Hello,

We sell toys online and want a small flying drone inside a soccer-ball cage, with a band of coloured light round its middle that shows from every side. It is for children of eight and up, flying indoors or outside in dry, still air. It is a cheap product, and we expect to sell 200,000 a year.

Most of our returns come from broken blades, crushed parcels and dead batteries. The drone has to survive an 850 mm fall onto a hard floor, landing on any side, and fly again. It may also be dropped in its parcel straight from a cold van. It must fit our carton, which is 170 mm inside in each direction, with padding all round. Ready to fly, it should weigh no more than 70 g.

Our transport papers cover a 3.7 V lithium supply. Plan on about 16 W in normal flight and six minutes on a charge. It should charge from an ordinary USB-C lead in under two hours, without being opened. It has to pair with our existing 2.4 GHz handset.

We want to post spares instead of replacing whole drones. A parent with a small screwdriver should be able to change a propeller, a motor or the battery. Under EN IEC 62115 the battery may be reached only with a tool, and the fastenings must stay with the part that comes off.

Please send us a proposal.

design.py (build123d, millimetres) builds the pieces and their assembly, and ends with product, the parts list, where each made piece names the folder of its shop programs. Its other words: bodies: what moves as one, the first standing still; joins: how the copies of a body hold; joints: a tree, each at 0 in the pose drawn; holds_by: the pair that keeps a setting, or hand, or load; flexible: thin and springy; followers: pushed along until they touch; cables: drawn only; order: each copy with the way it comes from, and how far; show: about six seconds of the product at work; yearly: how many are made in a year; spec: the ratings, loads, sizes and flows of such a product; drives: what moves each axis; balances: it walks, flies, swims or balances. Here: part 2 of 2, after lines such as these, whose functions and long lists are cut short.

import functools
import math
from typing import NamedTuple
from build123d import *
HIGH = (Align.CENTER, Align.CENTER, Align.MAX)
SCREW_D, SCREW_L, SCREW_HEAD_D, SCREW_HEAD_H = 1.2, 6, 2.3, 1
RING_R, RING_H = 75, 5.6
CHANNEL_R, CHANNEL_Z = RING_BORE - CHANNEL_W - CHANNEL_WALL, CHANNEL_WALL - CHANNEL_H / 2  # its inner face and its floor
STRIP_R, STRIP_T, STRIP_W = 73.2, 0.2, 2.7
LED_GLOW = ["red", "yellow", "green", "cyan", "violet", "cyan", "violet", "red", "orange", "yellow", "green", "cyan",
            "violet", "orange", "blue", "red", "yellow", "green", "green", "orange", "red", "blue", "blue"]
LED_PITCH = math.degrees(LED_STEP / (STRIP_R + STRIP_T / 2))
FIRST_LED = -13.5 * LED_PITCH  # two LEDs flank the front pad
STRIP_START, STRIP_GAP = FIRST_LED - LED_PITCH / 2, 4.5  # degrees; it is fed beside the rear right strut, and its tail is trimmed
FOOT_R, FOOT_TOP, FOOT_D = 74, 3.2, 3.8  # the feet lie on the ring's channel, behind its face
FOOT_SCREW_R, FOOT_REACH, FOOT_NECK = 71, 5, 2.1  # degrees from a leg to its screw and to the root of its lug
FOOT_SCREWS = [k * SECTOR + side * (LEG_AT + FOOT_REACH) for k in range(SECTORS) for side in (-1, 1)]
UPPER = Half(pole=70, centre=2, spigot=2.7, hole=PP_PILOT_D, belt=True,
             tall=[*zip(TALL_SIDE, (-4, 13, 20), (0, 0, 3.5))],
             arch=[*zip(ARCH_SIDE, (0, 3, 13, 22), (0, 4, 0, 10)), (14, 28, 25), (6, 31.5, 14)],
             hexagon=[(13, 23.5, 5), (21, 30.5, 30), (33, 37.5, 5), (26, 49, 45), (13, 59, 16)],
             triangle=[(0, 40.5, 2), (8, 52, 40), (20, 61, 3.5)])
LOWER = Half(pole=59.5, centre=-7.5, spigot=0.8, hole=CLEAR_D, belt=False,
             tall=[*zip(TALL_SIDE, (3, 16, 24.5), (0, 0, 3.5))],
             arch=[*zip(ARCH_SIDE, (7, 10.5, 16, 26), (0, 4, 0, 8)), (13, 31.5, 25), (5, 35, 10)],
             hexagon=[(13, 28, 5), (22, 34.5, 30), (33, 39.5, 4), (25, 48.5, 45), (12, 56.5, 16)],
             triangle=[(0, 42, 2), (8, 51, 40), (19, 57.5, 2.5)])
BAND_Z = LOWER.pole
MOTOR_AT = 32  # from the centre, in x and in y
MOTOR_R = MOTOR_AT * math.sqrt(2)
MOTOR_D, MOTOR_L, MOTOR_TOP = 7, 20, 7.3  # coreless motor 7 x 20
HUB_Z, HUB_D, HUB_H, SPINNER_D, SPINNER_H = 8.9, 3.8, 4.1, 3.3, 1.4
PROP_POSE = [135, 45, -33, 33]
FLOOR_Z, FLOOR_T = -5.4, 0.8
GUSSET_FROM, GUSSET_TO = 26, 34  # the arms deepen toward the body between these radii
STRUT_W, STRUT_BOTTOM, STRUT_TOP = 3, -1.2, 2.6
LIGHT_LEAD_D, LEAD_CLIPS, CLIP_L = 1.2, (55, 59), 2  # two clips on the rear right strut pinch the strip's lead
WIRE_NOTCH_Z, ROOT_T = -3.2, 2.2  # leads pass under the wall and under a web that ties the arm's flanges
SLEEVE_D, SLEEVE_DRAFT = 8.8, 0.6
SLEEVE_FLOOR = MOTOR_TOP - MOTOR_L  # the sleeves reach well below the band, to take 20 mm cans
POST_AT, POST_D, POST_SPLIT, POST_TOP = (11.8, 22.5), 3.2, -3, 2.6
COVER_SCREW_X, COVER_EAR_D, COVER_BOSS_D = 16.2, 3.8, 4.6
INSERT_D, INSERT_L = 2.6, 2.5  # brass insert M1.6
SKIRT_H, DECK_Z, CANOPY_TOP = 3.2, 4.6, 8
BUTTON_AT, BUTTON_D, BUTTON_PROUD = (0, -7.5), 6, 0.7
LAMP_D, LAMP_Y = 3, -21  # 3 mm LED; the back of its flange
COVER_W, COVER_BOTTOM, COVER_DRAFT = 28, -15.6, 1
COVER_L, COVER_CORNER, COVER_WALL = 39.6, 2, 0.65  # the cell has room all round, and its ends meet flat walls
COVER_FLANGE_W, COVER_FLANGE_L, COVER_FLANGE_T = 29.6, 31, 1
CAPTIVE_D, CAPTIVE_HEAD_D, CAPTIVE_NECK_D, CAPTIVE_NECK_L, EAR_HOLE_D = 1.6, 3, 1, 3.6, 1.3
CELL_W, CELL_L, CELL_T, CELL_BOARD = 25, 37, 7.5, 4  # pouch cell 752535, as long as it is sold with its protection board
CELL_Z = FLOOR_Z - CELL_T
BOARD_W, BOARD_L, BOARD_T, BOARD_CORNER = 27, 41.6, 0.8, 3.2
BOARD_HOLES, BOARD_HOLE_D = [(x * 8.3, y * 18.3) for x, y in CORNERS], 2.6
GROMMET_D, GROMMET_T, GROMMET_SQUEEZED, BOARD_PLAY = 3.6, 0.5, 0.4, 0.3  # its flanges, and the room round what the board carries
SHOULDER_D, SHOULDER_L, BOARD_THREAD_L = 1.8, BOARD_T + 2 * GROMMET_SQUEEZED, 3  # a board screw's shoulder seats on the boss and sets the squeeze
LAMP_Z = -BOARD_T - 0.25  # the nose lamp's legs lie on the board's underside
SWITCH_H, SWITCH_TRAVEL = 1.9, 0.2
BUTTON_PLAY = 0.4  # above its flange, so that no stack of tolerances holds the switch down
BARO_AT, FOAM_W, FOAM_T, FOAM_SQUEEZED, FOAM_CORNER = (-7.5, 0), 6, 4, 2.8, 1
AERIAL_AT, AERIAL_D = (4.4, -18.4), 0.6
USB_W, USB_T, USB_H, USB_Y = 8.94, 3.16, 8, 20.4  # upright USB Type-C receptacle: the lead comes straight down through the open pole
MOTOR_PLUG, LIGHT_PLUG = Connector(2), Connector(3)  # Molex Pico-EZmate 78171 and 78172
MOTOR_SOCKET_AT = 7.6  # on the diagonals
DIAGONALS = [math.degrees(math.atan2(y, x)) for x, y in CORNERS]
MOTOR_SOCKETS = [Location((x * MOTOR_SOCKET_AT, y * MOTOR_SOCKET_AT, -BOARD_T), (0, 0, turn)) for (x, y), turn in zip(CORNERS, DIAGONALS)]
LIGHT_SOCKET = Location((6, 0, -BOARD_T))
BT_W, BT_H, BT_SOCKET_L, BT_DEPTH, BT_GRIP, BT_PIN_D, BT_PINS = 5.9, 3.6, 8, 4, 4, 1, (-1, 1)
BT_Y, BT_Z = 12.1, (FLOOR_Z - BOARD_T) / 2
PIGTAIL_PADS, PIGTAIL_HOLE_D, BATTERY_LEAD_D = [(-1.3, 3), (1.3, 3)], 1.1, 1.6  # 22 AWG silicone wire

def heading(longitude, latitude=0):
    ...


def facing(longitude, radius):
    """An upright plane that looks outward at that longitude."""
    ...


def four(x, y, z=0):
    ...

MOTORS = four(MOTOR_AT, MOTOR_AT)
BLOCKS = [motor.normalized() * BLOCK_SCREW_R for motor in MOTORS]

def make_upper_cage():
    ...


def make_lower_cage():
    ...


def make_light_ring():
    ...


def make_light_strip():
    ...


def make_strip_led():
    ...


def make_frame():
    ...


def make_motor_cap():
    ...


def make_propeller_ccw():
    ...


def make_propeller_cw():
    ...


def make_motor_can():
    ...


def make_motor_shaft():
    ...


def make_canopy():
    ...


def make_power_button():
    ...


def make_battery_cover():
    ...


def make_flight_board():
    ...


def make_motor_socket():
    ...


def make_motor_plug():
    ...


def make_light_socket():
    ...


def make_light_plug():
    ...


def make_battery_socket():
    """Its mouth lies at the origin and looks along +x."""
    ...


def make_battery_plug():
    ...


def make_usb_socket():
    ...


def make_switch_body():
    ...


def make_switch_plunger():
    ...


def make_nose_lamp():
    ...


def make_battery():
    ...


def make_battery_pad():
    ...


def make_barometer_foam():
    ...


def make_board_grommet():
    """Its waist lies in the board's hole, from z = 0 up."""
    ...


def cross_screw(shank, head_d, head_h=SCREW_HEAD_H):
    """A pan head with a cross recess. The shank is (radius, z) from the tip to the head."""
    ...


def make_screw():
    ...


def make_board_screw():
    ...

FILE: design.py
def make_cover_screw():
    return cross_screw([(CAPTIVE_D / 2 - 0.25, -SCREW_L), (CAPTIVE_D / 2, 0.25 - SCREW_L), (CAPTIVE_D / 2, -CAPTIVE_NECK_L),
                        (CAPTIVE_NECK_D / 2, -CAPTIVE_NECK_L), (CAPTIVE_NECK_D / 2, 0)], CAPTIVE_HEAD_D)


def make_cover_insert():
    with BuildPart() as insert:
        Cylinder(INSERT_D / 2, INSERT_L, align=HIGH)
        Hole(CAPTIVE_D / 2)
    return insert.part


# ---------------------------------------------------------------- assembly

BAND = Pos(0, 0, BAND_Z)
OVER = Rot(0, 180, 0)
BT_PLACE = Pos((BT_SOCKET_L - BT_GRIP) / 2, BT_Y, BT_Z)
ROTORS = ["front left rotor", "front right rotor", "rear right rotor", "rear left rotor"]


def led_places(glow):
    middle = BAND * Pos(0, 0, CHANNEL_Z + STRIP_W / 2)
    return [middle * facing(FIRST_LED + k * LED_PITCH, STRIP_R + STRIP_T).location for k, each in enumerate(LED_GLOW) if each == glow]


def world(point):
    return [round(v, 2) for v in Vector(point) + Vector(0, 0, BAND_Z)]


if __name__ == "__main__":
    can, shaft, cap, ccw, cw = make_motor_can(), make_motor_shaft(), make_motor_cap(), make_propeller_ccw(), make_propeller_cw()
    screw, board_screw, cover_screw, insert = make_screw(), make_board_screw(), make_cover_screw(), make_cover_insert()
    motor_socket, motor_plug, grommet, led = make_motor_socket(), make_motor_plug(), make_board_grommet(), make_strip_led()
    hubs = [BAND * Location((motor.X, motor.Y, HUB_Z), (0, 0, turn)) for motor, turn in zip(MOTORS, PROP_POSE)]
    assembly = Compound(children=[
        BAND * make_frame(),  # Frame-1
        BAND * make_upper_cage(),  # Upper cage-1
        BAND * OVER * make_lower_cage(),  # Lower cage-1
        BAND * make_light_ring(),  # Light ring-1
        BAND * make_light_strip(),  # Light strip-1
        *[place * led for place in led_places("red")],  # Strip LED red
        *[place * led for place in led_places("orange")],  # Strip LED orange
        *[place * led for place in led_places("yellow")],  # Strip LED yellow
        *[place * led for place in led_places("green")],  # Strip LED green
        *[place * led for place in led_places("cyan")],  # Strip LED cyan
        *[place * led for place in led_places("blue")],  # Strip LED blue
        *[place * led for place in led_places("violet")],  # Strip LED violet
        *[BAND * Pos(at) * can for at in four(MOTOR_AT, MOTOR_AT, MOTOR_TOP)],  # Motor can
        *[BAND * Pos(at) * shaft for at in four(MOTOR_AT, MOTOR_AT, MOTOR_TOP)],  # Motor shaft
        *[BAND * Location(motor, (0, 0, turn + 90)) * cap for motor, turn in zip(MOTORS, DIAGONALS)],  # Motor cap
        *[hub * ccw for hub in hubs[0::2]],  # Propeller CCW
        *[hub * cw for hub in hubs[1::2]],  # Propeller CW
        BAND * make_canopy(),  # Canopy-1
        BAND * Pos(*BUTTON_AT, SWITCH_H) * make_power_button(),  # Power button-1
        BAND * make_battery_cover(),  # Battery cover-1
        BAND * Pos(0, 0, COVER_BOTTOM + COVER_WALL) * make_battery_pad(),  # Battery pad-1
        BAND * Pos(0, 0, CELL_Z) * make_battery(),  # Battery-1
        BAND * Pos(0, 0, -BOARD_T) * make_flight_board(),  # Flight board-1
        *[BAND * Pos(x, y, -BOARD_T) * grommet for x, y in BOARD_HOLES],  # Board grommet
        BAND * Pos(*BARO_AT) * make_barometer_foam(),  # Barometer foam-1
        BAND * Pos(*BUTTON_AT) * make_switch_body(),  # Switch body-1
        BAND * Pos(*BUTTON_AT) * make_switch_plunger(),  # Switch plunger-1
        BAND * Location((0, LAMP_Y, LAMP_Z), (90, 0, 0)) * make_nose_lamp(),  # Nose lamp-1
        BAND * Pos(0, USB_Y) * make_usb_socket(),  # USB socket-1
        *[BAND * place * motor_socket for place in MOTOR_SOCKETS],  # Motor socket
        *[BAND * place * motor_plug for place in MOTOR_SOCKETS],  # Motor plug
        BAND * LIGHT_SOCKET * make_light_socket(),  # Light socket-1
        BAND * LIGHT_SOCKET * make_light_plug(),  # Light plug-1
        BAND * BT_PLACE * make_battery_socket(),  # Battery socket-1
        BAND * BT_PLACE * make_battery_plug(),  # Battery plug-1
        *[BAND * Pos(x, y, GROMMET_SQUEEZED) * board_screw for x, y in BOARD_HOLES],  # Board screw
        *[BAND * Pos(at) * OVER * screw for at in four(*POST_AT, FLOOR_Z)],  # Canopy screw
        *[BAND * Pos(x * COVER_SCREW_X, 0) * insert for x in (-1, 1)],  # Cover insert
        *[BAND * Pos(x * COVER_SCREW_X, 0, FLOOR_Z - COVER_FLANGE_T) * OVER * cover_screw for x in (-1, 1)],  # Cover screw
        *[BAND * Pos(block.X, block.Y, -FOOT_TOP) * OVER * screw for block in BLOCKS],  # Ring screw
        *[BAND * Pos(heading(at) * FOOT_SCREW_R) * Pos(0, 0, -FOOT_TOP) * OVER * screw for at in FOOT_SCREWS],  # Cage screw
    ])


def copies(name, count):
    return [f"{name}-{k + 1}" for k in range(count)]


def cable(d, finish, place, points):
    """A lead on the frame through points (x, y, z, direction), given in the coordinates of place."""
    turn = Location((0, 0, 0), place.orientation)
    return {"d": d, "finish": finish, "through": [
        ["frame", world((place * Pos(*point[:3])).position), [round(v, 3) for v in (turn * Pos(Vector(point[3]).normalized())).position]] for point in points]}


def motor_leads():
    """28 AWG. Flat along the brush cap, out through the ledge, up beside the sleeve and along the arm's channel to the plug."""
    up, inward, bend, low, level = (0, 0, 1), (-1, 0, 0), 2.4, SLEEVE_FLOOR - 0.45, -1.7
    rim, under = MOTOR_R - SLEEVE_D / 2 + 0.8, WIRE_NOTCH_Z - 0.5
    plug = MOTOR_SOCKET_AT * math.sqrt(2) + MOTOR_PLUG.length / 2 + MOTOR_PLUG.wall
    return [cable(0.8, f"{colour} plastic", Rot(0, 0, turn), [
        (MOTOR_R, y, low, inward), (rim, y, low, inward), (rim - bend, y, low + bend, up), (rim - bend, y, level - bend, up),
        (rim - 2 * bend, y, level, inward), (GUSSET_FROM + 1.5, y, under, inward), (plug + 6, y, under, inward), (plug, y, -BOARD_T - 1, inward)])
        for turn, colours in zip(DIAGONALS, [("black", "white"), ("blue", "red")] * 2) for y, colour in zip(MOTOR_PLUG.pins, colours)]  # minus, plus


def light_lead():
    """Three cores of 30 AWG. From the strip's end over the channel, through the strut's clips, round the sleeve and along the arm."""
    back, inward, flank = Rot(0, 0, -DIAGONALS[2]), (-1, 0, 0), (STRUT_W + LIGHT_LEAD_D) / 2
    start = (back * Pos(heading(STRIP_START) * (STRIP_R + STRIP_T))).position
    plug = (back * LIGHT_SOCKET * Pos(LIGHT_PLUG.length / 2 + LIGHT_PLUG.wall, 0, -1)).position
    return cable(LIGHT_LEAD_D, "black plastic", Rot(0, 0, DIAGONALS[2]), [
        (start.X, start.Y, 2.1, (-1, -0.3, 0.5)), (70.5, 7, 2.7, (-1, -0.45, 0)), (LEAD_CLIPS[1] + 1.5, flank, -0.6, inward),
        (LEAD_CLIPS[0] - 1.5, flank, -0.6, inward), (MOTOR_R, 5.2, -2.2, inward), (35, 3.1, -3.6, (-1, -0.25, -0.2)), (28.5, 0, -5.2, (-1, -0.2, 0)),
        (21.5, 0, -4.8, inward), (17.4, -1.7, -4.3, (-1, -0.9, 0.35)), (12.5, -6.6, -2, (-1, -0.6, 0.15)), (*plug, (-1, 1, 0))])


def battery_leads():
    """The board's pigtail and the cell's lead lie in one loop on the cell. They let the cover come right out of the cage."""
    ahead, aft, leads = (0, -1, 0), (0, 1, 0), []
    end, low = (BT_SOCKET_L + BT_GRIP) / 2, FLOOR_Z + BATTERY_LEAD_D / 2
    for (x, y), pin, colour in zip(PIGTAIL_PADS, BT_PINS, ("red", "black")):
        lane, level, finish = end + 5.8 + 0.8 * pin, y - 6.5, f"{colour} rubber"
        corner = (end + (lane - end) * 0.71, BT_Y + pin - (lane - end) * 0.29, low + 0.4)
        leads.append(cable(BATTERY_LEAD_D, finish, Location(), [
            (x, y, -BOARD_T, (0, -1, -1.7)), (pin, level, low, ahead), ((pin - lane) / 2, level - (pin + lane) / 2, low, (-1, 0, 0)), (-lane, level, low, aft),
            (-lane, BT_Y + pin + end - lane, low, aft), (-corner[0], *corner[1:], (1, 1, 0.3)), (-end, BT_Y + pin, BT_Z, (1, 0, 0.2))]))
        leads.append(cable(BATTERY_LEAD_D, finish, Location(), [
            (end, BT_Y + pin, BT_Z, (1, 0, -0.2)), (*corner, (1, -1, -0.3)), (lane, BT_Y + pin + end - lane, low, ahead), (lane, -8, low, ahead),
            (lane - 4 + pin / 2, CELL_BOARD - CELL_L / 2 - 0.7, FLOOR_Z + 0.4, (-1, -1, -0.3))]))
    return leads


def aerial():
    """About a quarter wave of wire, under the canopy's roof."""
    x, y = AERIAL_AT
    return cable(AERIAL_D, "grey plastic", Location(), [(x, y, 0, (0, 0, 1)), (x + 0.3, y + 2.6, 3, (0.1, 1, 0.3)), (x + 1.2, y + 11, 4.6, (0, 1, 0)), (x + 1.2, y + 29, 4.6, (0, 1, 0))])


MOTOR = "coreless motor 7 x 20, shaft 1, 3.7 V, 63000 rpm"
STRIP = f"addressable RGB LED strip {STRIP_W} mm, 50 a metre, {len(LED_GLOW)} LEDs 1515, 3.7 V 0.5 W, with lead"
SWITCH = "tactile switch 4.2 x 2.8 x 1.9, surface mount, 2 N"
SCREW = {"bought": f"TAPPING {SCREW_D}x{SCREW_L}", "finish": "blackened steel"}
GLOWS = {"red": "#ff1a1a", "orange": "#ff8a00", "yellow": "#ffe000", "green": "#20e020", "cyan": "#00d8ff", "blue": "#1848ff", "violet": "#c818f0"}
LEDS = [name for glow in GLOWS for name in copies(f"Strip LED {glow}", LED_GLOW.count(glow))]
PROPELLERS = ["Propeller CCW-1", "Propeller CW-1", "Propeller CCW-2", "Propeller CW-2"]
SOCKET_COPIES = [*copies("Motor socket", 4), "Light socket-1"]
PLUG_COPIES = [*copies("Motor plug", 4), "Light plug-1"]
ABOVE, BELOW = [0, 0, 1], [0, 0, -1]

product = {
    "name": "Caged soccer ball mini drone, a toy quadcopter",
    "yearly": 200000,
    "pieces": {
        "Frame": {"folder": "frame", "material": "PA6", "finish": "black plastic"},
        # Both halves and the ring bend far in a fall, also in the cold: their PP is an impact copolymer
        "Upper cage": {"folder": "upper_cage", "material": "PP", "finish": "black plastic"},
        "Lower cage": {"folder": "lower_cage", "material": "PP", "finish": "black plastic"},
        "Light ring": {"folder": "light_ring", "material": "PP", "finish": "clear"},  # clarified grade
        "Motor cap": {"folder": "motor_cap", "material": "PP", "finish": "black plastic"},
        "Propeller CCW": {"folder": "propeller_ccw", "material": "PP", "finish": "black plastic"},
        "Propeller CW": {"folder": "propeller_cw", "material": "PP", "finish": "black plastic"},
        "Canopy": {"folder": "canopy", "material": "ABS", "finish": "#2a2b2f plastic"},
        "Power button": {"folder": "power_button", "material": "ABS", "finish": "#2a2b2f plastic"},
        "Battery cover": {"folder": "battery_cover", "material": "PA6", "finish": "black plastic"},
        "Battery pad": {"folder": "battery_pad", "material": "foam", "finish": "black foam"},
        "Barometer foam": {"folder": "barometer_foam", "material": "foam", "finish": "black foam"},
        "Flight board": {"folder": "flight_board", "material": "FR4", "finish": "green"},
        "Motor can": {"bought": MOTOR, "material": "steel, nickel plated", "finish": "nickel", "grams": 3.31},
        "Motor shaft": {"bought": MOTOR, "material": "stainless steel", "finish": "steel", "grams": 0.18},
        "Light strip": {"bought": STRIP, "material": "polyimide and copper", "finish": "white plastic", "grams": 0.5, "flexible": True},
        **{f"Strip LED {glow}": {"bought": STRIP, "material": "epoxy", "finish": f"{colour} plastic", "grams": 0.004} for glow, colour in GLOWS.items()},
        # The protection board cuts off on short circuit, over- and undercharge, and reads the thermistor itself
        "Battery": {"bought": "lithium polymer pouch cell 752535, 3.7 V, 0.5 Ah, 20 C, with protection board and thermistor",
                    "material": "cell in aluminium foil", "finish": "aluminium", "grams": 12.5},
        "Nose lamp": {"bought": "LED 3", "finish": "white"},
        "Switch body": {"bought": SWITCH, "material": "PA6", "finish": "steel", "grams": 0.04},
        "Switch plunger": {"bought": SWITCH, "material": "acetal (POM)", "finish": "black plastic", "grams": 0.01},
        "USB socket": {"bought": f"USB-C receptacle, upright, 16 pins, {USB_H} high, 5 V 3 A", "material": "stainless steel", "finish": "steel", "grams": 0.55},
        "Motor socket": {"bought": "socket Molex Pico-EZmate 78171-0002, 2 poles, 3 A", "material": "PA6", "finish": "black plastic", "grams": 0.03},
        "Motor plug": {"bought": "plug Molex Pico-EZmate 78172-0002, 2 poles, 3 A, crimped to its leads", "material": "PA6", "finish": "white plastic", "grams": 0.03},
        "Light socket": {"bought": "socket Molex Pico-EZmate 78171-0003, 3 poles, 2 A", "material": "PA6", "finish": "black plastic", "grams": 0.04},
        "Light plug": {"bought": "plug Molex Pico-EZmate 78172-0003, 3 poles, 2 A, crimped to its leads", "material": "PA6", "finish": "white plastic", "grams": 0.04},
        "Battery socket": {"bought": "socket BT2.0, 2 poles, 9 A, on a 22 AWG pigtail", "material": "PA6", "finish": "ivory plastic", "grams": 0.25},
        "Battery plug": {"bought": "plug BT2.0, 2 poles, 9 A, on 22 AWG leads", "material": "PA6", "finish": "white plastic", "grams": 0.2},
        "Board grommet": {"bought": "silicone damping grommet 1.8 x 3.6, for a 2.6 hole in 0.8 sheet", "material": "silicone", "finish": "red rubber", "grams": 0.012},
        "Board screw": {"bought": "shoulder screw for plastics 1.2 x 3, shoulder 1.8 x 1.6", "material": "steel", "finish": "blackened steel", "grams": 0.1,
                        "threads": [{"male": True, "d": SCREW_D, "pitch": -0.54, "from": [0, 0, -SHOULDER_L], "to": [0, 0, -SHOULDER_L - BOARD_THREAD_L]}]},
        "Cover screw": {"bought": "captive pan head screw M1.6 x 6, neck 1 x 3.6", "material": "steel", "finish": "blackened steel", "grams": 0.11,
                        "threads": [{"male": True, "d": CAPTIVE_D, "pitch": 0.35, "from": [0, 0, -CAPTIVE_NECK_L], "to": [0, 0, -SCREW_L]}]},
        "Cover insert": {"bought": f"INSERT M{CAPTIVE_D}x{INSERT_L}", "finish": "brass"},
        "Canopy screw": SCREW, "Ring screw": SCREW, "Cage screw": SCREW,
    },
    "bodies": {"frame": ["Frame-1"], **{rotor: [f"Motor shaft-{k + 1}", PROPELLERS[k]] for k, rotor in enumerate(ROTORS)},
               "button": ["Power button-1"], "plunger": ["Switch plunger-1"]},
    "joins": [
        *[[f"Motor can-{k}", "Frame-1", "press"] for k in range(1, 5)],
        *[[f"Motor cap-{k}", "Frame-1", "snap"] for k in range(1, 5)],
        *[[prop, f"Motor shaft-{k + 1}", "press"] for k, prop in enumerate(PROPELLERS)],
        *[[part, "Flight board-1", "solder"] for part in ["Switch body-1", "Nose lamp-1", "USB socket-1", *SOCKET_COPIES]],
        *[[plug, seat, "press"] for plug, seat in zip([*PLUG_COPIES, "Battery plug-1"], [*SOCKET_COPIES, "Battery socket-1"])],
        *[[name, "Frame-1", "press"] for name in copies("Cover insert", 2)],
        *[[led, "Light strip-1", "solder"] for led in LEDS],
        # Both foams stick by one face: the barometer's to the canopy, so that its bare side lies on the sensor's port, the battery's to the cover
        ["Barometer foam-1", "Canopy-1", "glue"], ["Battery pad-1", "Battery cover-1", "glue"],
    ],
    "joints": [
        *[{"name": rotor, "type": "hinge", "on": "frame", "moves": rotor, "at": world(motor + Vector(0, 0, MOTOR_TOP)), "axis": ABOVE}
          for rotor, motor in zip(ROTORS, MOTORS)],
        # The button rests on the plunger, whose dome lifts it again
        {"name": "button", "type": "slide", "on": "frame", "moves": "button", "at": world((*BUTTON_AT, CANOPY_TOP)), "axis": BELOW,
         "range": [-BUTTON_PLAY, SWITCH_TRAVEL], "holds_by": "hand"},
        {"name": "plunger", "type": "slide", "on": "frame", "moves": "plunger", "at": world((*BUTTON_AT, SWITCH_H)), "axis": BELOW, "range": [0, SWITCH_TRAVEL]},
    ],
    "followers": [{"joint": "plunger", "between": ["Switch plunger-1", "Power button-1"], "toward": -1}],
    # Direct drive, 0.56 mN m per ampere, 0.59 ohm. With 75 milliohm in cell and leads, and a tenth of the thrust lost to the cage, a rotor hovers
    # at 29,500 rpm on 1.4 A. Full throttle lifts 92 g on a fresh cell (36,700 rpm, 2.1 A) and 79 g on a half-empty one. Peak is the 3 A cut-off.
    "drives": [{"joint": rotor, "by": [f"Motor can-{k + 1}", f"Motor shaft-{k + 1}"], "rated": 0.001, "peak": 0.0016, "speed": 36700 * 6}
               for k, rotor in enumerate(ROTORS)],
    "balances": True,
    # Rails
    #   VBAT 3.7 V, 4.5 A in hover, 8.6 A at most: cell with its protection, 22 AWG leads, BT2.0, J1; feeds the motors and the power latch Q5
    #   VBUS 5 V, 0.46 A: USB-C socket J7; feeds the charger U6, and holds Q5 open, so that only the cell hangs on the charger
    #   VSW 3.7 V, 0.2 A: behind the resettable fuse F1 and Q5; feeds the light strip, the nose lamp and the regulator U5
    #   3 V, 60 mA: U5; feeds controller U1, radio U2, inertial sensor U3 and barometer U4
    # Loads
    #   four motors, 2.1 A each: low-side switches Q1 to Q4, shunts R21 to R24, 3 A sockets J2 to J5, two leads along each arm
    #   light strip: data from U1, socket J6, three-core lead along the rear right arm and strut
    #   nose lamp D7, switch SW1, aerial J8: soldered to the board; on the lead, U6 lights the lamp once the cell is full
    # U1 reads each shunt, holds the mean current under 3 A at a start, and stops all motors if one stays at that limit for 0.2 s
    # Handset and button stop the motors through the controller; when Q5 opens, pull-downs hold Q1 to Q4 off
    "cables": [*motor_leads(), light_lead(), *battery_leads(), aerial()],
    "order": [
        {"put": ["Frame-1"]},
        {"put": copies("Cover insert", 2), "from": ABOVE, "travel": 6},
        *[{"put": [f"Motor can-{k}", f"Motor shaft-{k}"], "from": ABOVE, "travel": 20} for k in range(1, 5)],
        {"put": copies("Motor cap", 4), "from": ABOVE, "travel": 15},
        {"group": "board", "steps": [
            {"put": ["Flight board-1"]},
            {"put": ["Switch body-1", "Switch plunger-1"], "from": ABOVE, "travel": 5},
            {"put": ["USB socket-1"], "from": ABOVE, "travel": 5},
            {"put": [*SOCKET_COPIES, "Nose lamp-1"], "from": BELOW, "travel": 6},
            {"put": copies("Board grommet", 4), "from": ABOVE, "travel": 4}]},
        {"put": ["@board"], "from": ABOVE, "travel": 15},
        {"put": copies("Board screw", 4), "from": ABOVE, "travel": 10},
        {"group": "top", "steps": [{"put": ["Canopy-1"]}, {"put": ["Power button-1", "Barometer foam-1"], "from": BELOW, "travel": 12}]},
        {"put": ["@top"], "from": ABOVE, "travel": 15},
        {"put": copies("Canopy screw", 4), "from": BELOW, "travel": 10},
        {"put": ["Light ring-1"], "from": BELOW, "travel": 25},
        {"put": copies("Ring screw", 4), "from": BELOW, "travel": 10},
        {"group": "strip", "steps": [{"put": ["Light strip-1", *LEDS]}]},
        {"put": ["@strip"], "from": ABOVE, "travel": 12},
        {"put": PLUG_COPIES, "from": BELOW, "travel": 10},
        {"put": PROPELLERS, "from": ABOVE, "travel": 8},
        {"put": ["Upper cage-1"], "from": ABOVE, "travel": 25},
        {"put": ["Lower cage-1"], "from": BELOW, "travel": 25},
        {"put": copies("Cage screw", len(FOOT_SCREWS)), "from": BELOW, "travel": 30},
        # The cell is plugged to the pigtail at the open lower pole, and goes in with its cover; it is changed the same way
        {"group": "battery", "steps": [
            {"put": ["Battery cover-1"]}, {"put": copies("Cover screw", 2), "from": BELOW, "travel": 8},
            {"put": ["Battery pad-1"], "from": ABOVE, "travel": 12}, {"put": ["Battery-1"], "from": ABOVE, "travel": 12},
            {"put": ["Battery plug-1"], "from": ABOVE, "travel": 5}, {"put": ["Battery socket-1"], "from": [-1, 0, 0], "travel": BT_DEPTH + 1}]},
        {"put": ["@battery"], "from": BELOW, "travel": BAND_Z},
    ],
    "show": [
        {"move": {"button": SWITCH_TRAVEL}, "seconds": 0.4},
        {"move": {"button": 0}, "light": True, "seconds": 0.4},
        {"move": {rotor: 720 * (-1) ** k for k, rotor in enumerate(ROTORS)}, "seconds": 1.5},
        {"move": {rotor: 5040 * (-1) ** k for k, rotor in enumerate(ROTORS)}, "seconds": 4, "steady": True},
    ],
    "spec": {"grams": 52, "size": [2 * RING_R, 2 * RING_R, UPPER.pole + LOWER.pole], "volts": 3.7, "watts": 16, "run_hours": 0.1, "use": "toy", "drop_mm": 850},
}
